**To:** Development team
**Subject:** Kick-off for a benchtop automated solvent extractor

A group of contract laboratories still extracts soil, food and polymer samples by hand. It wants a sample preparation workstation that washes compounds out of solid samples with hot solvent under pressure and collects each extract in its own vial. The group runs its machines itself and pays for every repair. We plan 200 units a year.

What it must do:
- Take samples of 11, 22 and 33 mL, at least 20 in one unattended run, and rinse its lines between samples.
- Extract at up to 207 bar and 200 °C.
- Fill standard 60 mL vials, 27.5 mm across and 142 mm high, with 24-400 septum caps.
- Draw and blend solvents from four 2 L bottles, 136 mm across, with GL45 necks.

Where it works:
- The bench space is 1,100 mm wide, 700 mm deep and 650 mm high, bottles included, hoses and plugs excepted.
- It weighs no more than 90 kg with empty bottles.
- The site gives 230 V, nitrogen at 10 to 20 bar and compressed air at 6 bar. The machine may draw 500 W.
- Fumes leave by a 6 mm hose to a hood.
- It must meet IEC 61010-1.

After a stop or a power cut, the sample must lose its pressure without spraying hot solvent. Leaks inside the machine must be caught. The customer's own technician must be able to change seals, and reach pump and valves, with ordinary hand tools.

The factory cost should stay under 14,000 euros. We are instrument makers with our own sheet-metal and machine shop. There is money for six closed moulds at most, and we have no form tool for the coned ports of 1/16 inch high-pressure fittings.

## Design

**What 207 bar does to a sample container**

Each sample needs a container that opens at both ends, for filling and for flow. A bore of 19.1 mm gives 11.5 mL in a 40 mm tube; longer tubes in steps of 38 mm give the other two volumes. The seal bears on a narrow land that ends at 20.8 mm diameter, so the pressure pushes each cap off with 20.7 N/mm² × 340 mm² = 7.0 kN.

Caps that hold this by their threads would need a wrench on two ends of every cell. I let the operator close them by hand and have the machine press both caps while there is pressure. One strong clamp then serves every cell.

**One hot place, many waiting samples**

Heating all cells where they wait would share a few hundred watts among them and bake the last sample all night. So there is one oven, and the cells come to it.

A gantry over two trays needs long guides in two directions. Two carousels, which turn on the spot, and a short swinging arm need neither. The cell plate has 24 bays at 14° on a 156 mm radius; pockets of 35 mm for 34 mm caps leave 3 mm of metal between neighbours. Four rinse tubes stand between the groups of bays. The rack below takes 30 vials.

Side by side, the carousels would add about 335 mm to a width of 961 mm and miss the bench limit. Stacked, they fit. The solvent mixer is a separate unit, so its bottles stand low and lift off easily.

**Closing 10 kN without a press frame**

The site has gas but little electric power, so a gas cylinder drives the clamp. A 125 mm bore at 8 bar gives 12,270 mm² × 0.8 = 9.8 kN. A 100 mm bore gives 6.5 kN even at 8.3 bar, and the caps would lift.

The ram pushes up under the lower arm, whose stem carries the lower nozzle. Two tie rods bring the force back from a slotted top plate on the upper nozzle. The clamp floats on springs and sinks 1 mm to take up its gap, so the force stays in this loop. The cabinet frame carries little more than weight, and 3 mm folded steel is enough, which keeps the mass down. At the regulated 8.3 bar each M10 rod carries 5.1 kN over 58 mm², or 88 MPa.

**Heating within 500 W**

Two 200 W cartridges leave 100 W for everything else. The aluminium block weighs about 0.7 kg: 0.7 × 900 × 180 / 400 is about 280 s from room temperature, without losses or cell. It is open at the front and fits the rear half of tube and caps. It stands on four ceramic spacers, with PTFE below and behind. A dowel and a diamond pin locate it and let it grow.

**An arm with two positions**

The arm swings 30° between bay and oven. It needs no position between, so an air cylinder and two stops replace a servo axis, which serves the cost aim. At 3.4 bar the cylinder gives 4.1 N·m, which presses the cell into the oven with about 24 N at 174 mm.

Every cell hangs from its upper cap, so its top is always at one height. Only the lower nozzle moves, by up to 96 mm, for cells 58, 96 and 134 mm long. A 40 mm cylinder with a 12 mm rod pulls with about 385 N; the heaviest cell weighs 4 N.

The pressure lines are 1/16 inch stainless tube and must follow the arm. They are wound round its pivot post. With 64 turns of 28 mm diameter, 96 mm of stretch gives about 77,000 × 1.6 × 96 / (π × 28² × 64) = 75 MPa of shear. With 32 turns it would be 150 MPa, past the 120 MPa or so at which soft stainless steel yields in shear; the other 32 add 2.8 m of tube to rinse. The upper line only swings, and has eight.

**Indexing the carousels**

Full cells have an inertia of 24 × 0.4 × 0.156² = 0.23 kg·m², and the plate brings it to about 0.3. Reaching 30°/s in half a second takes 0.3 N·m. A NEMA 17 stepper through a 15 to 90 tooth belt gives 1.8 N·m. Cells on one half only tilt the plate with 4.8 N·m, or about 265 N on each of two 6002 bearings 18 mm apart. Both drives share motor, pulleys, bearings and hub. A slotted disc reports each station.

At the vial, one small cylinder moves both needles. A cam slot sends them 16 mm out on a slant, then straight down, so no second actuator is needed.

**Solvent, leaks and a power cut**

The pressurised metal parts that we make for the solvent path are 316 stainless; the cell's seals are PEEK and PTFE. Shelves, mixer tub and drip tray are polypropylene, coloured or natural right through, because solvent would lift paint. The tray holds about a litre, but lies under pump, valves and waste vial only.

Without power, the pump and outlet valves shut and a normally open relief valve vents the cell into a closed waste vial, which breathes to the hood. Check valves keep clamp and grip shut meanwhile. If they opened first, the cell would spray.

The mains switch cuts both poles. Toothed washers earth most of the painted panels through their screws. The left wall and bay wall need none, because their screws join them to the bare zinc-plated head chassis, where the earth wire ends.

**Spending five moulds**

At 200 a year, cabinet and frame are laser-cut, folded steel. The large curved covers, shelves, tub and tray are thermoformed on one-sided tools, so each needs draft and an even wall. Closed moulds go where both faces have detail: fluted drum, vial rack, bezel, keypad housing and key mat. Four small nylon designs are printed. Arm, oven and cell plate are milled; hubs, spindles and cell parts are turned.

No boring bar of ours reaches the cone of a high-pressure port through its thread. The cone is therefore bored in the open nozzle, and a threaded sleeve is welded on behind it.

Pump, valves, cylinders, regulators, motors, glassware and fittings are bought. The pump is rated at 21 MPa and the high-pressure valves at 25 MPa.

**Building it and getting back in**

The right wall and frame front go on the base first, then the arm. Oven and clamp arrive as one module, before the frame rear closes. Vial drive, shelves and cell drive follow, then the fluid bay, electronics and covers.

A nozzle plugs into its stem. It comes out with its line after one set screw, and one tube nut then frees it. Four screws free the side panel over a 255 × 310 mm opening to pump and valves. Leads to the keypad have spare loops, so that it can open.

**Check against the brief**

- Batch, volumes and rinsing: met, with 24 bays, 30 vials, cells of 11, 22 and 33 mL and four rinse tubes.
- Vials, and blending from four bottles: sizes met; blend accuracy to be tested.
- 207 bar: the clamp force is met, 9.8 against 7.0 kN. The cell isn't met. Before pressure builds, each cap's 50 mm² land may carry all 10.2 kN, which is 203 MPa on PEEK and steel, hot. PEEK bears about 120 MPa cold and far less at 200 °C, so cap and tube need a metal stop that takes the surplus force; the squeeze it leaves the seal must be worked out and tested hot. At the thread relief the tube's wall is only 2.15 mm, and its bore sees about 103 MPa of hoop stress; 316 yields at about 145 MPa at 200 °C. That margin, and the strength of the cap's floor, must be worked out too.
- 200 °C: to be tested.
- Bench: met with door and keypad shut, at 961 × 626 × 588 mm. As they open, both swing out past the 700 mm. I must ask the buyer whether they may.
- Mass: met with three cells in it, at about 84 kg. Another 21 of the longest, at 0.35 kg each, would bring it to about 91 kg. I must ask the buyer whether the 90 kg include a full set of cells.
- 230 V and 500 W: to be tested; the electronics must stay within 100 W at the inlet.
- Gas supplies and hood hose: met; 8.3 bar is the highest regulated pressure. Whether the pump reaches 207 bar on 6 bar of air is to be tested.
- Safe venting and IEC 61010-1: to be tested. The model has no guard or interlock between hands and the moving arm or hot cells; a risk assessment must settle which to add.
- Leaks: missed under the oven and in the mixer, where the bases are flat; each needs a tray. A 2 L bottle could also overfill the litre under the pump, unless the vapour sensor stops the run in time, which needs a trial.
- Hand-tool service: to be tested. The mixer stands less than 20 mm from the side panel and must be moved first.
- Moulds: met, five of six.
- Factory cost: not costed. Air cylinders, shared drives and thermoforming serve it.

There are three more weak spots. The wound tubes need a fatigue test, because a crack would spray solvent beside the oven. The oven deck can tilt by an estimated 0.08° on its pins until its screws are tight. Long sheet blanks need their edges broken by hand.

The cell's metal stop and the two further trays aren't in the model that follows, and hold up its release.

design.py (build123d, millimetres) builds the pieces and their assembly, and ends with product, the parts list, where each made piece names the folder of its shop programs. Part 1 of 6:

FILE: design.py
"""Accelerated solvent extractor: tower, cell and vial carousels, transfer arm, oven with clamp, and solvent mixer."""
import math
from collections import namedtuple

from build123d import *

# The origin is on the bench under the cell carousel's axis. Cabinet pieces share it; arm pieces have theirs on the pivot.

X, Y, Z = Vector(1, 0, 0), Vector(0, 1, 0), Vector(0, 0, 1)
CUT = Mode.SUBTRACT
ON_END = (Align.CENTER, Align.CENTER, Align.MIN)
PITCH = {3: 0.5, 4: 0.7, 5: 0.8, 6: 1, 8: 1.25, 10: 1.5, 12: 1.75, 16: 1.5, 20: 1.5}
CLEAR = {2.9: 3.2, 3: 3.4, 3.9: 4.3, 4: 4.5, 5: 5.5, 6: 6.6, 8: 9}
LEAD = 0.5  # lead-in of bores and shaft ends
PRESS = 0.04
DOWEL_D, DOWEL_TIGHT, DOWEL_SLIP, DOWEL_DRILL = 4, 3.98, 4.03, 3.75
CLINCH_HOLE, TOOTHED_T, TAG_T = 5.4, 0.5, 1  # self-clinching nuts M4, toothed washers, ring terminals


def polar(r, angle, centre=(0, 0)):
    return centre[0] + r * math.cos(math.radians(angle)), centre[1] + r * math.sin(math.radians(angle))


def slope(angle):
    return math.tan(math.radians(angle))


# Cabinet
FOOT_H, BASE_T = 8, 5
FLOOR = FOOT_H + BASE_T
CHASSIS_T, FRAME_T, COVER_T = 2, 3, 1.2
LEFT, WALL, RIGHT = -407, -179, 176  # the tower's two sides, and the oven cabinet's right side
MID = (LEFT + WALL) / 2
FRONT, FRAME_Y, BACK = -147, 180, 380
DECK, TOP, FRAME_TOP, COVER_SEAM = 413, 585, 577, 500
INSIDE = WALL - CHASSIS_T  # inner face of the tower's right wall
HEAD_FLOOR = DECK + CHASSIS_T
RIM, DOOR_RIM, FRAME_RIM = 22, 17, 25  # flanges
BAY_Y = 60  # wall behind the bottle bay
COLUMN_Y, COLUMN_X = 131, 155
FEET = [(-380, -120), (-205, -95), (-380, 350), (145, 325), (145, 235), (0, -140)]
TUBE_NOTCH = (-128, 62)  # y, z: where the mixer's lines enter the left wall
HIGH_PORT, LOW_PORT, BAY_PORT, DECK_PORT, PORT_D = (300, 380), (265, 75), (-215, 275), (-225, 135), 40  # cable ways
MOTOR_PORT, FORK_PORT, MIXER_PORT, SWITCH_PORT, SMALL_PORT_D = (157, 77), (100, 33), (-300, 62), (-381, 431), 20
HEAD_PORT, HOOD_PORT, HOOD_PORT_D, KEYPAD_PORT = 300, (-4, 558), 16, (MID - 8, 512)
SIDE_SEAM = -70  # front edge of the left side's panel
SIDE_OPENING = (85, 340, 60, 370)  # behind it, to reach pump and valves

# Door and control head
FACE_Y, BOW = -188, 9  # the front at its corners, and how far it swells
BOW_R = ((WALL - LEFT) ** 2 / 4 + BOW**2) / (2 * BOW)
DOOR_Y, DOOR_Z, DOOR_T, DOOR_DRAFT = -149, (15, 411), 3, 1  # the gap of 3 under the bezel takes the forming's scatter and the warmth
HINGE, HINGE_PIN, HINGE_PIN_L, HINGE_HOLE = (-188, -178), 4, 20, 4.3
DOOR_WASHERS, DOOR_WASHER_T = 3, 0.8  # at each pin; more or fewer are fitted to suit the door, for an end play of 1 to 2
DOOR_OPEN, DOOR_EDGE = 159, 4
WINDOW_W, WINDOW_Z, WINDOW_Y, WINDOW_LEDGE = 174, (53, 228), -186, 5
CATCH_Z = 250
PANEL_Z, PANEL_BACK, PANEL_PIVOT, CHEEK = 440, -172, (-180, 577), 3
PANEL_OPEN, BEZEL_T, BAND_TOP, KEYPAD_T = 94, 3.4, PANEL_Z - 0.3, 2.5
KEYPAD_X, LENS_Y = (LEFT + CHEEK + 0.5, WALL - CHEEK - 0.5), FACE_Y - 3
DISPLAY_W, DISPLAY_H, DISPLAY_Z = 140, 41, 535.5
KEY_FLOOR, MAT_T, KEY_BOARD_Y, KEY_BOARD = -184, 1, -177.2, (212, 63)
SWITCH_H, PLUNGER_D, PLUNGER_GAP, KEY_COLLAR_D = 5.1, 6, 0.2, 9  # B3SL-1022P
KEY_ROWS, KEY_Z = (500, 484.5, 469, 453.5), 477
KEYS = [
    *[(x, z, 25, 11) for z in KEY_ROWS for x in (-88, -56)],
    (-22, 492, 19, 20), (0, KEY_ROWS[0], 18, 11), (0, KEY_ROWS[1], 18, 11), (22, 492, 19, 20), (-17, 462, 27, 11), (17, 462, 27, 11),
    *[(x, z, 16, 11) for z in KEY_ROWS for x in (51, 73, 95)],
]  # from the middle, level, width, height
KEY_POSTS, KEY_POST_D = [(x, z) for x in (-72, -37, 37.5, 84) for z in (461, 492)], 5.5
POWER_KEY, SWITCH_SEAT, FINGER_W, FINGER_Y = (-381, 427), (-189, -186.5), 104, FACE_Y + 6
STRIP_SEAM, KNUCKLE_X, KNUCKLE_SEAMS = 573, WALL - 18, (421, 579)

# Shelves and hood
SHELL_T, SHELL_DRAFT, SHELL_EDGE, WELL_DEEP = 3, 3, 4, 3
Shelf = namedtuple("Shelf", "y r z0 z1 right nose")
UPPER, LOWER = Shelf(0, 184, 318, 343, 161, -75), Shelf(-38, 180, 24, 50, 160, -124)
LIP_H, LIP_W = 5, 5  # round the openings in the wells
HOOD_R, HOOD_Z, HOOD_DRAFT, HOOD_WING, HOOD_BLEND = 113, 502, 1.5, 150, 45
HOOD_POSTS = [(x, y) for x in (-56, 56) for y in (0, 115)]
BRIDGE_W, BRIDGE_NOSE, BRIDGE_TOP = 72, -68, 570
LEG_X, LEG_W, LEG_T, LEG_Z = BRIDGE_W + 17, 25, 12, 400
BRIDGE_LUG_W, BRIDGE_LUG_T, BRIDGE_LUG_Z = 30, 10, 534
BRIDGE_LUG_Y = FRAME_Y - LEG_T - BRIDGE_LUG_T
BRIDGE_DOWEL_Z, BRIDGE_SCREWS = (BRIDGE_LUG_Z + BRIDGE_TOP) / 2, 10.5  # the screws stand so far above and below the dowel
BRIDGE_NUTS, LARGE_CLINCH_HOLE = [(x, FRAME_Y + FRAME_T, BRIDGE_DOWEL_Z + BRIDGE_SCREWS) for x in (-LEG_X, LEG_X)], 8.7  # self-clinching, M6
BRIDGE_DOWELS = [(x, FRAME_Y + FRAME_T, BRIDGE_DOWEL_Z) for x in (-LEG_X, LEG_X)]

# Cell carousel
CELL_R, PLATE_R, PLATE_Z, LEDGE_Z, PLATE_WEB, POCKET_D = 156, 172, (465, 495), 477, 8, 236
BAY_W, THROAT_W, BAY_STEP = 35, 26.4, 14
BAYS = [90 * q + 45 + BAY_STEP * (k - 2.5) for q in range(4) for k in range(6)]
CAROUSEL_TURN, PICK_ANGLE = 17, 77
RINSE_D, RINSE_HEAD, RINSE_SEAT, RINSE_BORE, RINSE_PLAY = 9.5, 12, 3, 3.2, 1
RINSE_TOP = RINSE_SEAT + 1
DRUM_R, DRUM_Z, DRUM_T, FLUTE_R, FLUTE_DEEP, MOULD_DRAFT = 144, 348, 2.5, 26, 6, 0.6
TRIM_ACCESS = 12  # a key reaches the plate's trimming screws through shelf and drum

# Vial carousel
VIAL_Y, VIAL_R, VIALS, POCKET_W, POCKET_FLARE = LOWER.y, 151, 30, 28, 5
RACK_R, RACK_Z, RACK_T, RACK_RIM, RACK_WELL, RACK_DRAFT = 165, (58, 182), 3, 11, 110, 0.5
RACK_RING_T, NOTCH_D, NOTCH_MOUTH = 2, 28.5, 24
LID_Z, LID_R, LID_T, LID_DISH = RACK_Z[1] + RACK_RING_T, 134, 2, 20
HANDLE_R, HANDLE_T, HANDLE_TURN, VIAL_TURN = 126, 3, -78, -24
VIAL_D, VIAL_H, SEPTUM_T, VIAL_CAP_T = 27.5, 142, 3, 4.5
RESTS, REST_H, REST_WEB = [polar(148, a, (0, VIAL_Y)) for a in (45, 180, 240, 300)], 10, 3  # 1 below the rack

# Carousel drives, both alike; z = 0 is the top of the plate that carries them
CELL_DRIVE, VIAL_DRIVE = Vector(0, 0, 531), Vector(0, VIAL_Y, LOWER.z1 - WELL_DEEP - SHELL_T)
CELL_MOTOR, VIAL_MOTOR = Vector(0, 83, CELL_DRIVE.Z), Vector(-98, 157, VIAL_DRIVE.Z)
DRIVES = ((CELL_DRIVE, CELL_MOTOR), (VIAL_DRIVE, VIAL_MOTOR))
BEARING_D, BEARING_BORE, BEARING_W, BEARING_Z = 32, 15, 9, (-8, 10)  # 6002
STUB_D, STUB_FLAT, COLLAR_Z, DISC_R, DISC_T = 12, 5, 21, 45, 1.5
HUB_D, HUB_T, PILOT_D, PILOT_H, HUB_PCR = 70, 12, 20, 5, 27.5
DISC_DOWEL = polar(HUB_PCR, 135)
HOUSING_PCR, HOUSING_FLANGE = 27, 6
MOTOR_HOLES, MOTOR_THREAD = 31, 4.5  # NEMA 17
BELT_PITCH, BELT_Z, BELT_T, PULLEY_Z = 3, (-22, -13), 1.3, (-24, -11)  # HTD 3M, 9 wide
SMALL_TEETH, LARGE_TEETH = 15, 90
KEY_W, KEY_L, KEY_SEAT, KEYWAY = 4, 10, 3.5, 7.8  # DIN 6885 A
PULLEY_KEY, CELL_HUB_KEY, VIAL_HUB_KEY = -16.5, -31, COLLAR_Z + 9
FORK_R, FORK_Z, FORK_HOLES, FORK_ANGLE = 53, COLLAR_Z - 4, 9, 270
DRIVE_POSTS = [(-75, -75), (75, -75), (20, 60), (-140, 125)]

# Transfer arm, along its own x from the pivot post
PIVOT, SWING, NOZZLE = (-132, 199), 30, (167, -47)
ARM = Pos(*PIVOT) * Rot(0, 0, SWING)
ROD_D, BUSH_D, BUSH_FLANGE = 12, 16, 2
GUIDES, SLIT_ENDS, SLIT_W = [(27, 50), (100, 2)], (8, 120), 2
PISTON = tuple((a + b) / 2 for a, b in zip(*GUIDES))
ARM_Z, LINK_Z, LOWER_Z, SLIDER_Z = (538, 554), (197, 211), (314, 330), (485, 499)
BLOCK_T, ARM_FRONT = 14, -13
BLOCKS_Z = (LINK_Z[0] - BUSH_FLANGE - BLOCK_T, ARM_Z[1] + BUSH_FLANGE + 0.3)
PIVOT_DOWELS = [(PIVOT[0], FRAME_Y, z + BLOCK_T / 2) for z in BLOCKS_Z]
GRIP_STROKE, GRIP_W, GRIP_HOLES, GRIP_THREAD = 96, 52, 19, 14
GRIP_OVERRUN = 4  # on an empty bay the grip closes so much further, to the end of its cylinder
SIDE_PLATE, SIDE_T = (30, 84), 3
CELL_STEP = 38  # between the lengths of the 11, 22 and 33 mL cells
LEVER, SWING_LENGTH, SWING_Z, EYE_D, EYE_H = 48, 133, 178, 16, 12
SHOULDER_D, SHOULDER_L, SHOULDER_THREAD = 8, 20, (6, 11)  # ISO 7379
EYE_SEAT = SWING_Z + EYE_H / 2
SHOULDER_SEAT = EYE_SEAT - EYE_H + SHOULDER_L
SWING_STROKE, SWING_PORTS, SWING_SWITCHES = 30, (19, 96), (44, 69)  # the swing takes 24.9 of the stroke
ROD_EYE = Vector(*polar(LEVER, SWING, PIVOT), SWING_Z)
ANCHOR = Vector(*polar(SWING_LENGTH, 90 + SWING / 2, (ROD_EYE.X, ROD_EYE.Y)), SWING_Z)
SWING_CYLINDER = Pos(ANCHOR) * Rot(0, 0, SWING / 2 - 90)
STOP_AT = (-45, 204)
STEM_D, LOWER_STEM_D, SPIGOT_D, STEM_SLOT = 14, 16, 11, (16, 52, 137)
NOZZLE_H, NOZZLE_FLANGE_D, NOZZLE_FLANGE_T, MICA_T, NOZZLE_BORE = 10, 25, 4, 2, 1.2
TAIL_D, TAIL_L, TAIL_SEAT, TAIL_GROOVE, STEM_BORE = 9, 12, 18, (8, 3.6), 6.8  # the nozzle plugs into its stem
SLEEVE_L, SLEEVE_SEAT = 10, 6.5  # no boring bar reaches the port's cone through its thread, so the thread is in a sleeve that is welded on
TAIL_END, TAIL_SCREW = -NOZZLE_H - TAIL_L, TAIL_L - SLEEVE_L / 2
LINE_D, LINE_WINDOW = 1.6, (4, 3.5, 40)  # 1/16 in tube, and its way out of the lower stem
LINE_GROOVE, LINE_GROOVE_W, LINE_GROOVE_DEEP = [(116, -11), (116, -57), (156, -57)], 2, 2.5  # in the lower arm's hook
FERRULE_THREAD, FERRULE_PITCH, FERRULE_CORE, FERRULE_CONE = 4.83, 0.794, 4.05, 40  # standard 10-32 coned port for 1/16 in tube
FERRULE_DEPTHS, FERRULE_NOSE = (7.6, 12.5), 2  # of its cone's mouth and of its pilot, and the cone's small end
COIL_R, OUTLET_TURNS, INLET_TURNS = 14, 64, 8  # service coils round the pivot post
CLIP_GAP, CLIP_T, FRAME_CLIP = 11, 3, Vector(-148, FRAME_Y + FRAME_T, 503)
ARM_CLIP = (COIL_R + CLIP_GAP / 2, 13)
GRIP_PORTS, AIR_THREAD = (SLIDER_Z[0] - 12, LOWER_Z[1] + 9), 7  # M8; the upper one closes the grip
SENSOR_T, SENSOR_EYE, SLIDER_EDGE = 5.5, 8, -2

# Cell, 11 mL; the pieces of a cap have z = 0 on the tube's end face
CELL_TOP, TUBE_L, TUBE_D, TUBE_BORE, CELL_THREAD = 500, 40, 25.4, 19.1, 25  # M25 x 1
CAP_D, CAP_BORE, CAP_Z, FRIT_T, SEAT_D = 34, 30, (-10, 9), 1.6, 5.5
SEAL_D, SEAL_BORE, SEAL_T, SEAL_LAND = 26, 17.5, 2.5, 20.8  # 207 bar out to the land's edge lifts the cap with 7 kN, and 9.8 kN of clamp leave 52 MPa on the land
LAND_RELIEF = (4, 0.3)  # width and depth of the groove that leaves the cap a land like the tube's
INSERT_Z, INSERT_STEP, LUG_R, LUG_W, LUG_H = (-6.6, 2.3), -0.2, 15.8, 3.6, 4
RING_T, RING_WALL, SEAT_DEEP, NOZZLE_CONE = 1.2, 2.4, 3.2, 1.45
NOZZLE_RING = (3, 1.4)  # bore and cord of the O-ring
NIPPLE_L, NIPPLE_TAPER = 3, 20  # a side, four times PTFE's angle of friction, so that the ring pushes itself off the nipple
TUBE_LENGTHS = [TUBE_L + CELL_STEP * k for k in range(3)]  # 11, 22 and 33 mL
CELL_L = TUBE_L + 2 * CAP_Z[1]
CELL = ARM * Pos(*NOZZLE, CELL_TOP - CELL_L / 2)
CELL_ENDS = [CELL * Rot(a, 0, 0) * Pos(0, 0, TUBE_L / 2) for a in (0, 180)]
STEM_L = (ARM_Z[0] - CELL_TOP - NOZZLE_H, CELL_TOP - CELL_L - NOZZLE_H - LOWER_Z[1])  # upper and lower

# Oven and clamp, with x through both tie rods and y to the rear
OVEN_TURN = SWING + round(math.degrees(math.atan2(NOZZLE[1], NOZZLE[0])), 1)
OVEN_AT = (ARM * Pos(*NOZZLE)).position
OVEN = Pos(OVEN_AT) * Rot(0, 0, OVEN_TURN)
TIE_X, TIE_D = (-30, 30), 10
OVEN_W, OVEN_FRONT, OVEN_BACK, OVEN_Z, WING_Y = 22, 1, 50, (360, 497), 18
CRADLE_D, CAP_SEAT_D = TUBE_D + 0.05, CAP_D + 0.2  # the swing presses the tube into the cradle
LANDS = [(386 + CELL_STEP * k, 403 + CELL_STEP * k) for k in range(3)]
CAP_SEATS = list(zip([OVEN_Z[0], *[high for _, high in LANDS]], [*[low for low, _ in LANDS], OVEN_Z[1]]))
CRADLE_LEAD, CRADLE_LEAD_ANGLE, SEAT_FLARE = 3, 30, 15  # lead-ins for the tube and for the caps
OVEN_DECK, OVEN_DECK_T, LAGGING, LEAD_PORT, OVEN_EARTH = 350, 4, 10, 12, (12, 42)
OVEN_DOWELS, OVEN_DOWEL_L, OVEN_DOWEL_DEEP = [(0, 22.5), (0, 45)], 20, 7  # on the cradle's middle plane, where heat doesn't shift it
PIN_COLLAR, PIN_COLLAR_GAP = 6, 0.3  # the diamond pin's, and its gap over the deck
DECK_FIXING = 326  # height of the deck's screws and dowels
DECK_DOWELS = [(x, FRAME_Y, DECK_FIXING) for x in (76, 118)]  # a round dowel and a diamond pin
DECK_DOWEL_L, DECK_PIN_HEAD = 8, 3.97
OVEN_FEET, OVEN_FOOT_D = [(side * x, y) for x, y in ((15, 43), (17.5, 14)) for side in (-1, 1)], 10
HEATERS, HEATER_D, HEATER_L, PROBE_Z, CUTOUT_Z = [(-12, 30), (12, 30)], 10, 95, 470, 445
CYLINDER_Z, CLAMP_PLATE_Z, YOKE_Z, TOP_PLATE_Z, RAM_TOP = 19, (173, 188), (188, 210), (507, 523), 215
CLAMP_R, CLAMP_BORE, CLAMP_STROKE, CLAMP_CAPS = 78, 125, 102, (14, 12)
CLAMP_PORTS, RAM_SWITCH = [(90, CYLINDER_Z + 8), (90, CLAMP_PLATE_Z[0] - 6), (60, CYLINDER_Z + 8)], (120, 46)  # angle and height
CLAMP_PLATE_W, CLAMP_HOLES, RAM_D, TIE_TOP, THIN_NUT = 128, 50, 32, 535, 5
CLAMP_SINK = TOP_PLATE_Z[0] - CELL_TOP - NOZZLE_FLANGE_T - MICA_T
SPRING_WIRE, SPRING_D, SPRING_FREE, SPRING_COILS = 1.8, 14.6, 79, 10
SPRING_L = TOP_PLATE_Z[0] - THIN_NUT - LANDS[1][1]

# Needle head
NEEDLE_X, NEEDLE_Z, NEEDLE_STROKE, NEEDLE_REACH, NEEDLE_GAP = -167, (241, 290), 50, 16, 3.2
NEEDLES = [(NEEDLE_X + x, VIAL_Y) for x in (-NEEDLE_GAP, NEEDLE_GAP)]  # extract and vent
NEEDLE_BEND, NEEDLE_LEG, UNION_D, UNION_L = 4, 14, 6, 18
BAR_Z, BAR_D, BAR_NOSE, FOLLOWER_X, FOLLOWER_D, RAMP = 279, 12, 6.5, -212, 4, 26
NEEDLE_RAM, NEEDLE_GUIDES, NEEDLE_ROD = (-202, VIAL_Y), [(-213, -21), (-192, -21)], 8
NEEDLE_BLOCK_Z, CARRIAGE_Z, CAM_Y, CAM_T = (297, 311), (264, 294), -54, 4
NOSE_THREAD, NEEDLE_BARREL, NEEDLE_PORTS, NEEDLE_SWITCHES = (10, 1, 8), 47 + NEEDLE_STROKE, (12, 91), (32, 76)  # miniature cylinder, from its seat
NEEDLE_COVER, NEEDLE_PORT = (-142, -70, 20, 240, 298), (2, 268)
PRESSER_X, PRESSER_Z, PRESSER_ROD = NEEDLE_X - 9.5, (241, 245), 4
PRESSER_WIRE, PRESSER_D, PRESSER_FREE, PRESSER_COILS, PRESSER_L = 0.7, 9, 40, 9, BAR_Z - BAR_D / 2 - PRESSER_Z[1]
FOLLOWER_HOLE, GUIDE_HOLE = FOLLOWER_D - 0.03, NEEDLE_ROD - PRESS
SENSOR_Z, SENSOR_BOARD, VIAL_SENSORS = 143, (30, 140), [-52, -32, -12, 8, 28, 52]
SENSOR_LIFT, SHELL_FACE = 1.5, WALL + 10  # the sensors end flush with the shell, 4 from the glass
SHELL_BOSS, SHELL_BOSS_HOLE = 6.1, 6.4
WASTE, WASTE_TOP, STAND_T = (-257, -45), 135, 3

# Fluid bay and electronics
TRAY, TRAY_TOP, TRAY_T, TRAY_DRAFT, TRAY_EDGE = (-386, -184, FRONT + 4, BACK - 6), FLOOR + 15, 2, 5, 5
TRAY_BED = FLOOR + 0.1  # its underside is the sheet's free side, and may come out a little full
TRAY_RAMP, TRAY_RAMP_ANGLE = -205, 40  # its right side rises over the wall's foot, and reaches under the valves
CHIMNEY_D, CHIMNEY_HOLE, CHIMNEY_DRAFT, CHIMNEY_EDGE = 16, 12, 15, 3
BAY_FLOOR = TRAY_TOP + 1  # pump and bay wall stand on spacers, above the tray
PUMP, PUMP_FOOT, PUMP_AXIS, PUMP_BARREL, PUMP_SWITCHES = Vector(-335, 215, BAY_FLOOR), 6, 50, 64, (-24, 24)
MANIFOLDS, VALVE_STEP, MANIFOLD_H, GALLERY_D = [Vector(INSIDE, 278, z) for z in (325, 265)], 25, 20, 6.8
MANIFOLD_VALVES, VALVE_L = 5, 34
MANIFOLD_END = VALVE_STEP * (MANIFOLD_VALVES - 1) / 2 + 16
FLUID_VALVES, TRANSDUCER = [Vector(INSIDE, y, 140) for y in (195, 260, 325)], Vector(INSIDE, 250, 195)
REGULATORS = [Vector(x, BAY_Y + CHASSIS_T, 370) for x in (-372, -325, -278, -231)]  # clamp, pump, valves, bottles
GAUGES = [at + (0, -CHASSIS_T, -45) for at in REGULATORS]
GAS_BLOCK, VENT, VAPOUR = Vector(-330, BACK - COVER_T, 360), Vector(-365, BACK - COVER_T, 310), Vector(140, 280, FLOOR)
BAY_VAPOUR, ELBOW_L = Vector(-255, BAY_Y + CHASSIS_T, 50), 20
BOARD_T, BOARD_LIFT, CONTROLLER, CONTROLLER_AT = 1.6, 10, (150, 190), Vector(-300, -5, HEAD_FLOOR)
CONTROLLER_HOLES = [(x, y) for x in (-70, 70) for y in (-90, 0, 90)]
SUPPLY, RELAY, EARTH = Vector(-345, 225, HEAD_FLOOR), Vector(-250, 235, HEAD_FLOOR), Vector(-335, 340, HEAD_FLOOR)
SOCKETS = {  # on the controller, from its middle
    "keypad": (-12, -82), "display": (22, -82), "supply": (-48, 82), "relay": (-30, 82), "fan": (-17, 82), "thermocouple": (0, 82), "cell motor": (22, 82), "vial motor": (46, 82),
    "cell fork": (64, 68), "vial fork": (64, 52), "grip": (64, 34), "swing": (64, 17), "needles": (64, -17), "vial sensors": (64, -40), "pressure": (64, -63), "vapour": (48, -82), "clamp": (52, -63),
    "manifold 1": (-64, 48), "manifold 2": (-64, 22), "gas valves": (-64, -22), "mixer": (-64, -48), "bottle valve": (-55, -8), "pump": (36, -64), "bay vapour": (48, -73),
}
KEY_SOCKET, SENSOR_SOCKET, LAMP_SOCKET = (-19, 26), -42, 19  # on the small boards
CABLE_BEND = 3.4  # diameters
INLET, FAN, FAN_HOLES = Vector(-370, BACK, 475), Vector(-300, BACK, 530), 25

# Solvent mixer, about its own middle
MIXER = Pos(-603, 152)
WELLS = [(-86, -142), (80, -46), (-86, 50), (80, 146)]
WELL_R, WELL_Z, LOBE_R, TUB_Z, TUB_T = 70, 34, 88, (4, 100), 2.5
CONSOLE, CONSOLE_R, CONSOLE_TOP, RIDGE_TOP = (2, 137, -224), 212, 126, 202
TUB_BASE_Z = (3, 8)
BULKHEADS = [(18, -178), (20, -160), (14, -142), (-22, -56), (-24, -40), (17, 44), (18, 60), (-22, 146)]
TUB_POSTS = [polar(53, a, at) for at in WELLS for a in (90, 210, 330)]  # under the ring that each bottle stands on
MIXING_BLOCK, GAS_CROSS, TUB_PORT = Pos(70, -168, TUB_BASE_Z[1]) * Rot(0, 0, 45), Vector(-20, -46, TUB_BASE_Z[1]), (-140, 45)
MIX_W, MIX_H, MIX_Z, MIX_BORE, MIX_THREADS = 32, 25, 11, 1.5, (7.2, 8.5)
CONSOLE_TILT = 32
CONSOLE_FACE = Plane((62, CONSOLE[2] + 12, 111), (1, 0, 0), (0, -math.cos(math.radians(CONSOLE_TILT)), math.sin(math.radians(CONSOLE_TILT))))
LAMPS, LAMP_BOARD, LAMP_POSTS, LAMP_GAP = [(-6, -8), (-5, 3), (5, -3), (6, 8)], (76, 26), [(-32, 0), (32, 0)], 8
TUB_LIFT, TUB_SPACER_D, LAMP_SPACER_D, SPACER_PILOT = WELL_Z - TUB_T - TUB_BASE_Z[1], 16, 8, 2.3
BOTTLE_R, BOTTLE_H, CAP_FITTINGS = 68, 274, (-7, 7)
LOOP_TOPS = (390, 365, 360, 375, 385, 370, 365, 395)

# Screws: the kind, the way that the head faces, the points on the face that it bears on, and the frame that these are given in
Fix = namedtuple("Fix", "kind way points frame", defaults=[Location()])
SCREWS = {"Button M3x6": 3, "Button M3x8": 3, "Button M4x8": 4, "Button M4x12": 4, "Button M5x8": 5, "Button M5x12": 5, "Screw M3x25": 3, "Screw M4x20": 4, "Screw M4x25": 4, "Screw M4x30": 4,
          "Screw M5x6": 5, "Screw M5x16": 5, "Screw M5x25": 5, "Screw M6x16": 6, "Screw M6x20": 6, "Screw M6x25": 6, "Screw M6x30": 6, "Screw M8x25": 8, "Tapping 2.9x6.5": 2.9, "Tapping 2.9x9.5": 2.9, "Tapping 2.9x13": 2.9, "Tapping 3.9x16": 3.9}


def square(half, centre=(0, 0)):
    return [(centre[0] + a * half, centre[1] + b * half) for a in (-1, 1) for b in (-1, 1)]


def level(points, z):
    return [(x, y, z) for x, y in points]


def drive_fixings(name, at, motor):
    return {
        name + " housing": Fix("Button M4x12", Z, level([polar(HOUSING_PCR, a, (at.X, at.Y)) for a in (30, 150, 270)], at.Z + HOUSING_FLANGE)),
        name + " motor": Fix("Button M3x6", -Z, level(square(MOTOR_HOLES / 2, (motor.X, motor.Y)), at.Z - FRAME_T)),
        name + " fork": Fix("Screw M3x25", Z, [at + (x, -FORK_R, FORK_Z + 3) for x in (-FORK_HOLES, FORK_HOLES)]),
    }


RIM_X, RIM_Y, FRAME_LINES = (LEFT + 14, WALL - 14), (-110, 110, 340), (FRAME_Y + 17, BACK - 18)
CAROUSEL, RACK = Rot(0, 0, CAROUSEL_TURN), Pos(0, VIAL_Y) * Rot(0, 0, HANDLE_TURN)
HUB_L = HUB_T + PILOT_H
END_WASHER = 1.2
SPINDLE_ENDS = [(CELL_DRIVE + Z * (COLLAR_Z + DISC_T), Z), (CELL_DRIVE + Z * (PULLEY_Z[0] - HUB_L), -Z), (VIAL_DRIVE + Z * (COLLAR_Z + DISC_T + HUB_L), Z), (VIAL_DRIVE + Z * PULLEY_Z[0], -Z)]
RACK_SEAT = VIAL_DRIVE.Z + COLLAR_Z + DISC_T + HUB_T
BAY_WALL_SCREWS, PUMP_SCREWS = [(MID + x, BAY_Y + 14) for x in (-60, 60)], [(PUMP.X + x, PUMP.Y + y) for x in (-30, 30) for y in (-62, 62)]
GRIP_SENSORS = [(57, ARM_FRONT + SIDE_T, SLIDER_Z[0] + 7 - CELL_STEP * k) for k in range(3)]
FIX = {
    "right wall": Fix("Button M4x8", Z, [(RIM_X[1], y, FLOOR + CHASSIS_T) for y in RIM_Y]),
    "left wall": Fix("Button M4x8", Z, [(RIM_X[0], y, FLOOR + CHASSIS_T) for y in RIM_Y]),
    "side panel": Fix("Button M4x8", -X, [(LEFT - COVER_T, y, z) for y in (BACK - 22, SIDE_SEAM + 15) for z in (40, 390)]),
    "bay wall": Fix("Button M4x8", Z, level(BAY_WALL_SCREWS, BAY_FLOOR + CHASSIS_T)),
    "bay wall top": Fix("Button M4x8", Z, level(BAY_WALL_SCREWS, HEAD_FLOOR)),
    "head chassis": Fix("Button M4x8", Z, level([(x, y) for x in RIM_X for y in (-125, 115, 320)], HEAD_FLOOR)),
    "tower rear": Fix("Button M4x8", Y, [(x, BACK, z) for x in RIM_X for z in (50, 385)]),
    "head cover": Fix("Button M4x8", Z, [(MID + x, y, TOP) for x in (-80, 80) for y in (FRONT + 14, BACK - 14)]),
    "bezel": Fix("Button M4x8", -Y, [(MID + x, FRONT - BEZEL_T, z) for x in (-98, 98) for z in (458, 550)]),
    "front foot": Fix("Button M5x8", Z, [(x, FRAME_LINES[0], FLOOR + FRAME_T) for x in (-145, -65, 140)]),
    "rear foot": Fix("Button M5x8", Z, [(x, FRAME_LINES[1], FLOOR + FRAME_T) for x in (-120, 0, 120)]),
    "front side": Fix("Button M5x8", -X, [(INSIDE, FRAME_LINES[0], z) for z in (50, 235, 385)]),
    "rear side": Fix("Button M5x8", -X, [(INSIDE, FRAME_LINES[1], z) for z in (50, 235, 385)]),
    "oven cover side": Fix("Button M4x8", X, [(RIGHT, y, z) for y in FRAME_LINES for z in (60, 460)]),
    "oven cover rear": Fix("Button M4x8", Y, [(WALL + 20, BACK, z) for z in (70, 460)]),
    "top cover side": Fix("Button M4x8", X, [(RIGHT, y, 530) for y in FRAME_LINES]),
    "top cover rear": Fix("Button M4x8", Y, [(WALL + 20, BACK, 530)]),
    "column left": Fix("Button M4x8", X, [(WALL + COVER_T, COLUMN_Y - 12, z) for z in (95, 290)]),
    "column right": Fix("Button M4x8", -Y, [(COLUMN_X + 9, FRAME_Y - COVER_T, z) for z in (95, 290)]),
    "shelf bracket side": Fix("Button M4x8", -X, [(INSIDE, y, 326) for y in (-50, 35)]),
    "shelf bracket rear": Fix("Button M4x8", Y, [(x, FRAME_Y + FRAME_T, 326) for x in (-155, 140)]),
    "upper shelf": Fix("Button M4x8", Z, level([polar(105, a) for a in (30, 150, 270)], UPPER.z1 - WELL_DEEP)),
    "lower shelf": Fix("Button M4x12", Z, level(DRIVE_POSTS[:3], LOWER.z1 - WELL_DEEP)),
    "drive plate": Fix("Button M4x8", Z, level(DRIVE_POSTS[3:], VIAL_DRIVE.Z)),
    "rack rests": Fix("Button M4x12", Z, level(RESTS, LOWER.z1 - WELL_DEEP + REST_WEB)),
    "bridge top": Fix("Screw M6x30", -Y, [(x, BRIDGE_LUG_Y, BRIDGE_DOWEL_Z + BRIDGE_SCREWS) for x in (-LEG_X, LEG_X)]),  # they bear the carousel's pull, and go through into nuts in the frame
    "bridge foot": Fix("Screw M6x20", -Y, [(x, BRIDGE_LUG_Y, BRIDGE_DOWEL_Z - BRIDGE_SCREWS) for x in (-LEG_X, LEG_X)]),
    "bridge legs": Fix("Screw M5x16", -Y, [(x, FRAME_Y - LEG_T, LEG_Z + z) for x in (-LEG_X, LEG_X) for z in (10, 110)]),
    "hood": Fix("Button M4x8", Z, level(HOOD_POSTS, FRAME_TOP)),
    **drive_fixings("cell", *DRIVES[0]),
    **drive_fixings("vial", *DRIVES[1]),
    **{f"spindle end {k}": Fix("Button M5x12", way, [at + way * END_WASHER]) for k, (at, way) in enumerate(SPINDLE_ENDS)},
    "cell plate": Fix("Screw M5x16", -Z, level([polar(HUB_PCR, 90 * k) for k in range(4)], PLATE_Z[1] - PLATE_WEB - 1), CAROUSEL),
    "drum": Fix("Button M4x12", -Z, level([polar(127, 90 * k) for k in range(4)], PLATE_Z[0] - DRUM_T), CAROUSEL),
    "drive pin": Fix("Screw M5x6", Z, [(HUB_PCR, 0, RACK_SEAT)], RACK),
    "handle": Fix("Tapping 3.9x16", Z, [(x, 0, LID_Z + LID_T + HANDLE_T) for x in (-HANDLE_R, HANDLE_R)], RACK),
    "pivot blocks": Fix("Button M5x12", -Y, [(PIVOT[0] + x, FRAME_Y, z + BLOCK_T / 2) for z in BLOCKS_Z for x in (-15, 15)]),
    "anchor block": Fix("Button M5x12", -X, [(INSIDE, y, sum(LINK_Z) / 2) for y in (314, 346)]),
    "swing stop": Fix("Screw M5x16", -Y, [(STOP_AT[0], PIVOT[1] + ARM_FRONT - 16, STOP_AT[1])]),
    "guide rods": Fix("Screw M6x16", -Z, level(GUIDES, LINK_Z[0]), ARM),
    "rear clamp": Fix("Screw M4x20", Y, [(15.5, 62, sum(ARM_Z) / 2)], ARM),
    "front clamp": Fix("Screw M4x20", -Y, [(112, -10, sum(ARM_Z) / 2)], ARM),
    "side plate": Fix("Button M4x12", -Y, [(x, ARM_FRONT, sum(z) / 2) for z in (ARM_Z, LINK_Z) for x in (SIDE_PLATE[0] + 7, SIDE_PLATE[1] - 7)], ARM),
    "grip sensors": Fix("Button M3x8", -Y, [(x, ARM_FRONT, z) for x, _, z in GRIP_SENSORS], ARM),
    "grip flag": Fix("Button M3x6", -Y, [(GRIP_SENSORS[0][0] + SENSOR_EYE, SLIDER_EDGE, GRIP_SENSORS[0][2])], ARM),  # the sensors see only this head; an empty grip carries it past the top one
    "frame clip": Fix("Button M3x6", Y, [FRAME_CLIP + Y * CLIP_T]),
    "upper clip": Fix("Button M3x6", -Z, level([ARM_CLIP], ARM_Z[0] - CLIP_T), ARM),
    "lower clip": Fix("Button M3x6", Z, level([ARM_CLIP], LOWER_Z[1] + CLIP_T), ARM),
    "lower arm": Fix("Screw M6x25", -Z, level(square(GRIP_HOLES, PISTON), LOWER_Z[0]), ARM),
    "slider": Fix("Screw M6x25", Z, level(square(GRIP_HOLES, PISTON), SLIDER_Z[1]), ARM),
    "clamp plate": Fix("Screw M8x25", Z, level(square(CLAMP_HOLES), CLAMP_PLATE_Z[1]), Pos(OVEN_AT)),
    "yoke": Fix("Screw M8x25", Z, [(x, y, YOKE_Z[1] - 9) for x in (-19, 19) for y in (-18, 18)], OVEN),
    "oven": Fix("Screw M5x25", -Z, level(OVEN_FEET, OVEN_DECK - OVEN_DECK_T), OVEN),
    "oven shield": Fix("Screw M4x20", Y, [(0, OVEN_BACK + LAGGING + 1, z) for z in (385, 487)], OVEN),
    "oven earth": Fix("Button M4x8", Z, level([OVEN_EARTH], OVEN_Z[1] + TOOTHED_T + TAG_T), OVEN),
    "oven deck front": Fix("Button M5x8", -Y, [(x, FRAME_Y, DECK_FIXING) for x in (87, 107)]),
    "oven deck rear": Fix("Button M5x8", Y, [(x, BACK - COVER_T, DECK_FIXING) for x in (25, 105)]),
    "needle block": Fix("Button M4x8", X, [(WALL, y, sum(NEEDLE_BLOCK_Z) / 2) for y in (VIAL_Y, -9)]),
    "cam plate": Fix("Button M4x12", -Y, [(x, CAM_Y - CAM_T, sum(NEEDLE_BLOCK_Z) / 2) for x in (-218, -188)]),
    "needle cover": Fix("Tapping 2.9x13", -X, [(INSIDE, y, 284) for y in (NEEDLE_COVER[1] + 5, NEEDLE_COVER[2] - 5)]),
    "sensor board": Fix("Tapping 2.9x9.5", -X, [(INSIDE, VIAL_Y, SENSOR_Z + z) for z in (-65, 65)]),
    "pump": Fix("Button M5x12", Z, level(PUMP_SCREWS, PUMP.Z + PUMP_FOOT)),
    "manifolds": Fix("Screw M4x25", -X, [at + (-MANIFOLD_H, y, -12) for at in MANIFOLDS for y in (8 - MANIFOLD_END, MANIFOLD_END - 8)]),
    "fluid valves": Fix("Button M4x8", -X, [at + (-4, y, 0) for at in FLUID_VALVES for y in (-24, 24)]),
    "transducer": Fix("Button M4x8", -X, [TRANSDUCER + (-4, y, 0) for y in (-24, 24)]),
    "gas block": Fix("Button M4x8", Y, [GAS_BLOCK + (x, COVER_T, 0) for x in (-36, 36)]),
    "vapour sensor": Fix("Button M3x8", Z, [VAPOUR + (0, y, 3) for y in (-16, 16)]),
    "bay vapour sensor": Fix("Button M3x6", Y, [BAY_VAPOUR + (x, 3, 0) for x in (-16, 16)]),
    "controller": Fix("Button M3x8", Z, [CONTROLLER_AT + (x, y, BOARD_LIFT + BOARD_T) for x, y in CONTROLLER_HOLES]),
    "supply": Fix("Button M3x6", -Z, [SUPPLY + (x, 0, -CHASSIS_T) for x in (-16.5, 16.5)]),
    "relay": Fix("Button M4x8", Z, [RELAY + (0, y, 4) for y in (-24, 24)]),
    "earth": Fix("Button M4x8", Z, [EARTH + Z * (TOOTHED_T + TAG_T)]),
    "inlet": Fix("Button M3x8", Y, [INLET + (x, 3, 0) for x in (-20, 20)]),
    "fan": Fix("Screw M4x30", -Y, [FAN + (x, -CHASSIS_T - 25, z) for x, z in square(FAN_HOLES)]),
    "key board": Fix("Tapping 2.9x6.5", Y, [(MID + x, KEY_BOARD_Y + BOARD_T, z) for x, z in KEY_POSTS]),
    "display": Fix("Tapping 2.9x6.5", Y, [(MID + x, KEY_BOARD_Y + BOARD_T, DISPLAY_Z + z) for x in (-80, 80) for z in (-20, 20)]),
    "tub": Fix("Tapping 2.9x13", -Z, level(TUB_POSTS, TUB_BASE_Z[0]), MIXER),
    "mixing block": Fix("Screw M4x30", Z, [(v, v, MIX_H) for v in (-10.5, 10.5)], MIXER * MIXING_BLOCK),
    "gas cross": Fix("Screw M4x20", Z, [GAS_CROSS + (0, 0, 16)], MIXER),
    "lamp board": Fix("Tapping 2.9x6.5", -Z, level(LAMP_POSTS, -TUB_T - LAMP_GAP - BOARD_T), MIXER * CONSOLE_FACE.location),
}
# Sheet of 2 mm takes its M4 screws in self-clinching nuts; this much lies between the head and the sheet
CLINCHED = {"head chassis": CHASSIS_T, "tower rear": COVER_T, "column left": COVER_T, "manifolds": MANIFOLD_H, "fluid valves": 4, "transducer": 4,
            "head cover": COVER_T, "bezel": BEZEL_T, "relay": 4, "earth": TOOTHED_T + TAG_T, "fan": 25, "side panel": COVER_T, "bay wall top": CHASSIS_T}
# The first screw of each of these has a toothed washer, which earths its panel through the paint
BONDED = ("right wall", "tower rear", "side panel", "head cover", "column left", "oven cover rear", "top cover rear", "front side", "rear side")


# Features that many pieces share
def facing(at, way):
    """The place whose z points that way."""
    return Plane(at, z_dir=way).location


def screw_length(kind):
    return float(kind.split("x")[-1])


def slab(x0, x1, y0, y1, z0, z1, mode=Mode.ADD):
    with Locations(((x0 + x1) / 2, (y0 + y1) / 2, (z0 + z1) / 2)):
        Box(abs(x1 - x0), abs(y1 - y0), abs(z1 - z0), mode=mode)


def boss(d, points, way, length, mode=Mode.ADD):
    with Locations([facing(p, way) for p in points]):
        Cylinder(d / 2, length, align=ON_END, mode=mode)


def drill(d, points, way, depth, tip=False):
    """Holes from these points along way; a blind one may end in the drill's point."""
    boss(d, points, way, depth, CUT)
    if tip:
        with Locations([facing(Vector(p) + way * depth, way) for p in points]):
            Cone(d / 2, 0, d / 2 / slope(70), align=ON_END, mode=CUT)


def ream(d, points, way, depth):
    """Bores with a lead-in at their mouth."""
    drill(d, points, way, depth)
    with Locations([facing(p, way) for p in points]):
        Cone(d / 2 + LEAD, d / 2, LEAD, align=ON_END, mode=CUT)


def tap(d, points, way, depth):
    """Blind threads, with the tap drill's hole below them."""
    drill(d, points, way, depth)
    drill(round(d - PITCH[d], 1), points, way, depth + 2 * PITCH[d], tip=True)


def shanks(size, names, frame):
    for fix in (FIX[name] for name in names):
        move = frame.inverse() * fix.frame
        way = (move * Pos(fix.way)).position - move.position
        yield size(SCREWS[fix.kind]), [(move * Pos(p)).position for p in fix.points], -way, screw_length(fix.kind)


def clearance(*names, frame=Location()):
    for d, points, way, length in shanks(CLEAR.get, names, frame):
        drill(d, points, way, length + 2)


def tapped(*names, frame=Location(), blind=False):
    for d, points, way, length in shanks(lambda d: d, names, frame):
        if blind:
            tap(d, points, way, length + 1.5 * PITCH[d])
        else:
            drill(d, points, way, length + 4)


def clinched(*names):
    for d, points, way, length in shanks(lambda d: CLINCH_HOLE, names, Location()):
        drill(d, points, way, length + 2)


def piloted(*names, frame=Location()):
    for d, points, way, length in shanks(lambda d: round(0.78 * d, 1), names, frame):
        drill(d, points, way, length + 1)


def outline(corners, radius=0):
    """A polygon with round corners; a third number gives a corner its own radius."""
    with BuildSketch() as sketch:
        with BuildLine():
            Polyline([c[:2] for c in corners], close=True)
        make_face()
        for c in corners:
            if r := (c[2] if len(c) > 2 else radius):
                fillet(sketch.vertices().sort_by_distance((*c[:2], 0))[0], r)
    return sketch.sketch


def panel(x0, x1, y0, y1, radius=0):
    return outline([(x0, y0), (x1, y0), (x1, y1), (x0, y1)], radius)


def slot(a, b, width):
    with BuildSketch() as sketch:
        SlotCenterPoint(((a[0] + b[0]) / 2, (a[1] + b[1]) / 2), b, width)
    return sketch.sketch


def layer(sketch, start, end, along="z", mode=Mode.ADD):
    """Extrudes a sketch between two levels: it is drawn in x y, in x z along y, or in y z along x."""
    plane, way = {"z": (Plane.XY.offset(start), Z), "y": (Plane.XZ.offset(-start), Y), "x": (Plane.YZ.offset(start), X)}[along]
    extrude(plane * sketch, end - start, dir=way, mode=mode)


def turned(profile, mode=Mode.ADD):
    """Revolves a section of (radius, z) corners about z."""
    revolve(Plane.XZ * outline(profile), Axis.Z, mode=mode)


def ring(outer, inner, z0, z1, mode=Mode.ADD):
    turned([(inner / 2, z0), (outer / 2, z0), (outer / 2, z1), (inner / 2, z1)], mode)


def shaft(d, z0, z1):
    turned([(0, z0), (d / 2 - LEAD, z0), (d / 2, z0 + LEAD), (d / 2, z1 - LEAD), (d / 2 - LEAD, z1), (0, z1)])


def hexagon(flats, z0, z1, mode=Mode.ADD):
    layer(outline([polar(flats / math.sqrt(3), 60 * k) for k in range(6)]), z0, z1, mode=mode)


def flange(a, b, out, up, leg, t, folded_again=False):
    """A right-angle bend of radius t and its leg. a to b is the outer corner; the web runs along out, and the leg along up."""
    leg -= 2 * t * folded_again
    with BuildSketch() as section:
        with Locations((-2 * t, 2 * t)):
            Circle(2 * t)
            Circle(t, mode=CUT)
            Rectangle(2 * t, 2 * t, align=(Align.MIN, Align.MAX), mode=Mode.INTERSECT)
        with Locations((0, 2 * t)):
            Rectangle(t, leg - 2 * t, align=(Align.MAX, Align.MIN))
    run = Vector(b) - Vector(a)
    extrude(Plane(a, out, out.cross(up)) * section.sketch, run.length, dir=run.normalized())


def drafted(sketch, z0, z1, draft, edge):
    """A mound on an outline, with its top edge rounded."""
    with BuildPart() as mound:
        extrude(Plane.XY.offset(z0) * sketch, z1 - z0, dir=Z, taper=draft)
        fillet(mound.faces().sort_by(Axis.Z)[-1].edges(), edge)
    return mound.part


# Base, tower and frame
def make_base():
    with BuildPart() as part:
        layer(outline([(LEFT, FRONT), (HINGE[0] - 9, FRONT), (HINGE[0] - 9, HINGE[1] - 7, 6), (HINGE[0] + 7, HINGE[1] - 7, 6), (HINGE[0] + 7, -100), (-115, -100), (-79, -174, 8),
                       (79, -174, 8), (115, -100), (115, 110), (COLUMN_X, FRAME_Y), (RIGHT, FRAME_Y), (RIGHT, BACK), (LEFT, BACK)], 3), FOOT_H, FLOOR)
        tapped("right wall", "left wall", "front foot", "rear foot", "vapour sensor")
        drill(4, level([*DRIVE_POSTS, *RESTS, *BAY_WALL_SCREWS], FLOOR), -Z, BASE_T)
        drill(5, level(PUMP_SCREWS, FLOOR), -Z, BASE_T)
        drill(HINGE_PIN - 0.02, level([HINGE], FLOOR), -Z, BASE_T)
    return part.part


def tower_wall(x, inward):
    t, back = CHASSIS_T, BACK - COVER_T
    (y0, y1), (z0, z1) = (FRONT + 2 * t, back - 2 * t), (FLOOR + 2 * t, DECK - 2 * t)
    slab(x, x + inward.X * t, y0, y1, z0, z1)
    flange((x, y0, FLOOR), (x, y1, FLOOR), -Z, inward, RIM, t)
    flange((x, y0, DECK), (x, y1, DECK), Z, inward, RIM, t)
    flange((x, FRONT, z0), (x, FRONT, z1), -Y, inward, DOOR_RIM, t)
    flange((x, back, z0), (x, back, z1), Y, inward, RIM, t)
    clinched("head chassis", "tower rear")

def make_right_wall():
    with BuildPart() as part:
        tower_wall(WALL, -X)
        clearance("right wall", "front side", "rear side", "shelf bracket side", "anchor block", "needle block", "needle cover", "sensor board")
        clinched("column left", "manifolds", "fluid valves", "transducer")
        drill(PORT_D, [(WALL, *HIGH_PORT), (WALL, *LOW_PORT)], -X, CHASSIS_T)
        drill(SMALL_PORT_D, [(WALL, *MOTOR_PORT), (WALL, *FORK_PORT)], -X, CHASSIS_T)
        drill(12, [(WALL, *NEEDLE_PORT)], -X, CHASSIS_T)
        layer(panel(VIAL_Y - 8, VIAL_Y + 8, BAR_Z - NEEDLE_STROKE - 9, NEEDLE_Z[1] + 3, 3), INSIDE, WALL, "x", CUT)
        layer(panel(VIAL_Y - 13, VIAL_Y + 13, SENSOR_Z - 59, SENSOR_Z + 59, 3), INSIDE, WALL, "x", CUT)
    return part.part


def make_left_wall():
    with BuildPart() as part:
        tower_wall(LEFT, X)
        clearance("left wall")
        clinched("side panel")
        drill(SMALL_PORT_D, [(LEFT, *TUBE_NOTCH)], X, CHASSIS_T)
        layer(panel(*SIDE_OPENING, 10), LEFT, LEFT + CHASSIS_T, "x", CUT)
    return part.part


def make_side_panel():
    with BuildPart() as part:
        layer(panel(SIDE_SEAM, BACK - 4, FLOOR + 2, DECK - 2, 2), LEFT - COVER_T, LEFT, "x")
        clearance("side panel")
    return part.part


def make_bay_wall():
    t = CHASSIS_T
    with BuildPart() as part:
        slab(LEFT + t + 0.5, INSIDE - 0.5, BAY_Y, BAY_Y + t, BAY_FLOOR + 2 * t, DECK - 2 * t)
        flange((LEFT + RIM + 2, BAY_Y, BAY_FLOOR), (WALL - RIM - 2, BAY_Y, BAY_FLOOR), -Z, Y, RIM, t)
        flange((LEFT + RIM + 2, BAY_Y, DECK), (WALL - RIM - 2, BAY_Y, DECK), Z, Y, RIM, t)
        clearance("bay wall")
        clinched("bay wall top")
        tapped("bay vapour sensor")
        drill(20.5, [*REGULATORS, (MIXER_PORT[0], BAY_Y + t, MIXER_PORT[1])], -Y, t)
        drill(8.4, GAUGES, Y, t)
        drill(PORT_D, [(BAY_PORT[0], BAY_Y, BAY_PORT[1])], Y, t)
    return part.part


def tray_body(wall=0, skirt=0):
    """All that the tray encloses. The spacers of pump and bay wall rise through chimneys as high as its rim."""
    (x0, x1, y0, y1), inset, top = TRAY, wall - skirt * slope(TRAY_DRAFT), TRAY_TOP + skirt
    ramp = Plane((TRAY_RAMP, 0, TRAY_BED), Y, (-slope(TRAY_RAMP_ANGLE), 0, 1))
    r, high = CHIMNEY_D / 2 + wall, TRAY_TOP - TRAY_T - TRAY_BED
    with BuildPart() as body:
        extrude(Plane.XY.offset(top) * panel(x0 + inset, x1 - inset, y0 + inset, y1 - inset), top - TRAY_BED - wall, dir=-Z, taper=TRAY_DRAFT)
        split(bisect_by=ramp.offset(wall))
        fillet([edge for edge in body.edges() if edge.center().Z < top - 0.01], TRAY_EDGE - wall)
        with Locations(level([*BAY_WALL_SCREWS, *PUMP_SCREWS], TRAY_BED + wall)):
            Cone(r + high * slope(CHIMNEY_DRAFT), r, high, align=ON_END, mode=CUT)
        fillet([edge for foot in body.faces().sort_by(Axis.Z)[0].inner_wires() for edge in foot.edges()], CHIMNEY_EDGE - wall)
    return body.part


def make_drip_tray():
    """It holds a litre, from the door to the rear wall."""
    with BuildPart() as part:
        add(tray_body())
        add(tray_body(TRAY_T, 1), mode=CUT)
        drill(CHIMNEY_HOLE, level([*BAY_WALL_SCREWS, *PUMP_SCREWS], TRAY_TOP), -Z, TRAY_T)
    return part.part


def vents(x, z, count, length=50):
    with BuildSketch() as sketch:
        with Locations((x, z)), GridLocations(0, 9, 1, count):
            SlotOverall(length, 4)
    return sketch.sketch


def make_tower_rear():
    with BuildPart() as part:
        layer(panel(LEFT, WALL, FLOOR, DECK, 2), BACK - COVER_T, BACK, "y")
        clearance("tower rear", "gas block")
        drill(13, [GAS_BLOCK + (x, 0, 0) for x in (-20, 0, 20)], Y, COVER_T)
        drill(8.4, [VENT], Y, COVER_T)
        layer(vents(MID, 120, 8, 120), BACK - COVER_T, BACK, "y", CUT)
    return part.part


def make_head_chassis():
    t, top = CHASSIS_T, TOP - COVER_T
    x0, x1 = LEFT + 2.5, WALL - 2.5
    with BuildPart() as part:
        slab(x0, x1, FRONT + 2 * t, BACK - 2 * t, DECK, HEAD_FLOOR)
        for y, out in (FRONT, -Y), (BACK, Y):
            flange((x0, y, DECK), (x1, y, DECK), out, Z, top - DECK, t, folded_again=True)
            flange((x0, y, top), (x1, y, top), Z, -out, RIM, t)
        clearance("head chassis", "bay wall top", "supply")
        clinched("head cover", "bezel", "relay", "earth", "fan")
        tapped("inlet")
        drill(3, [CONTROLLER_AT + p for p in CONTROLLER_HOLES], -Z, t)
        drill(PORT_D, level([DECK_PORT], DECK), Z, t)
        drill(PORT_D, [(KEYPAD_PORT[0], FRONT, KEYPAD_PORT[1])], Y, t)
        drill(SMALL_PORT_D, [(SWITCH_PORT[0], FRONT, SWITCH_PORT[1])], Y, t)
        layer(panel(INLET.X - 14.5, INLET.X + 14.5, INLET.Z - 21, INLET.Z + 21, 2), BACK - t, BACK, "y", CUT)
        for grille in vents(FAN.X, FAN.Z, 5, 42), vents(WALL - 42, 500, 12):
            layer(grille, BACK - t, BACK, "y", CUT)
    return part.part


def head_slot(more=0):
    return slot((HEAD_PORT, DECK), (HEAD_PORT, DECK + 45), 30 + 2 * more)


def make_head_cover():
    t = COVER_T
    with BuildPart() as part:
        slab(LEFT + 2 * t, WALL - 2 * t, FRONT, BACK, TOP - t, TOP)
        for x, out in (LEFT, -X), (WALL, X):
            flange((x, FRONT, TOP), (x, BACK, TOP), out, -Z, TOP - DECK - 1, t)
        clearance("head cover")
        layer(head_slot(), WALL - t, WALL, "x", CUT)
    return part.part


def frame_tray(y, inward, feet):
    t, right, top = FRAME_T, RIGHT - COVER_T, FRAME_TOP - COVER_T
    (x0, x1), (z0, z1) = (WALL + 2 * t, right - 2 * t), (FLOOR + 2 * t, top - 2 * t)
    slab(x0, x1, y, y + inward.Y * t, z0, z1)
    for a, b in feet:
        flange((max(a, x0), y, FLOOR), (min(b, x1), y, FLOOR), -Z, inward, FRAME_RIM, t)
    flange((x0, y, top), (x1, y, top), Z, inward, FRAME_RIM, t)
    flange((WALL, y, z0), (WALL, y, z1), -X, inward, FRAME_RIM, t)
    flange((right, y, z0), (right, y, z1), X, inward, FRAME_RIM, t)
    tapped("front side", "rear side", "oven cover side", "top cover side")


def make_frame_front():
    gap, face = (OVEN_AT.X - 68, OVEN_AT.X + 68), (FRAME_Y, FRAME_Y + FRAME_T)
    lintel = LOWER_Z[1] + GRIP_OVERRUN + 7  # over the lower arm's hook and its line
    with BuildPart() as part:
        frame_tray(FRAME_Y, Y, [(WALL, gap[0]), (gap[1], RIGHT)])
        layer(panel(*gap, 0, CLAMP_PLATE_Z[1] + 4, 3), *face, "y", CUT)
        layer(outline([(-29, 213), (63, 213), (63, ARM_Z[1] + 10), (14, ARM_Z[1] + 10), (14, lintel), (-29, lintel)], 3), *face, "y", CUT)
        drill(HOOD_PORT_D, [(HOOD_PORT[0], FRAME_Y, HOOD_PORT[1])], Y, FRAME_T)
        clearance("front foot", "shelf bracket rear", "pivot blocks", "oven deck front")
        drill(LARGE_CLINCH_HOLE, BRIDGE_NUTS, -Y, FRAME_T)
        tapped("column right", "bridge legs", "swing stop", "frame clip")
        drill(DOWEL_SLIP, [(x, FRAME_Y, z) for x, _, z in (*BRIDGE_DOWELS, *PIVOT_DOWELS, *DECK_DOWELS)], Y, FRAME_T)
    return part.part


def make_frame_rear():
    y = BACK - COVER_T
    with BuildPart() as part:
        frame_tray(y, -Y, [(WALL, RIGHT)])
        for z0, z1 in (50, 305), (355, 540):
            layer(panel(WALL + 38, RIGHT - 38, z0, z1, 5), y - FRAME_T, y, "y", CUT)
        clearance("rear foot", "oven deck rear")
        tapped("oven cover rear", "top cover rear")
    return part.part


def make_oven_cover():
    t, z0, z1 = COVER_T, FLOOR, COVER_SEAM - 0.5
    with BuildPart() as part:
        slab(WALL + 0.5, RIGHT - 2 * t, BACK - t, BACK, z0, z1)
        flange((RIGHT, BACK, z0), (RIGHT, BACK, z1), X, -Y, BACK - FRAME_Y, t)
        clearance("oven cover side", "oven cover rear")
        drill(12, FIX["oven deck rear"].points, Y, t)
        for z in 110, 430:
            layer(vents(OVEN_AT.X, z, 8, 120), BACK - t, BACK, "y", CUT)
    return part.part


def make_top_cover():
    t, drop = COVER_T, FRAME_TOP - COVER_SEAM - 0.5
    x0, x1, y1 = WALL + 0.5, RIGHT - 2 * t, BACK - 2 * t
    with BuildPart() as part:
        slab(x0, x1, FRAME_Y, y1, FRAME_TOP - t, FRAME_TOP)
        flange((RIGHT, FRAME_Y, FRAME_TOP), (RIGHT, y1, FRAME_TOP), X, -Z, drop, t)
        flange((x0, BACK, FRAME_TOP), (x1, BACK, FRAME_TOP), Y, -Z, drop, t)
        clearance("top cover side", "top cover rear")
    return part.part


def make_column_cover():
    t, z0, z1 = COVER_T, LOWER.z1 + 0.5, UPPER.z0 - 0.5
    with BuildPart() as part:
        slab(WALL + 2 * t, COLUMN_X - 2 * t, COLUMN_Y, COLUMN_Y + t, z0, z1)
        flange((WALL, COLUMN_Y + t, z0), (WALL, COLUMN_Y + t, z1), -X, -Y, RIM, t)
        flange((COLUMN_X, COLUMN_Y, z0), (COLUMN_X, COLUMN_Y, z1), X, Y, FRAME_Y - COLUMN_Y, t, folded_again=True)
        flange((COLUMN_X - t, FRAME_Y, z0), (COLUMN_X - t, FRAME_Y, z1), Y, X, 17, t)
        clearance("column left", "column right")
    return part.part
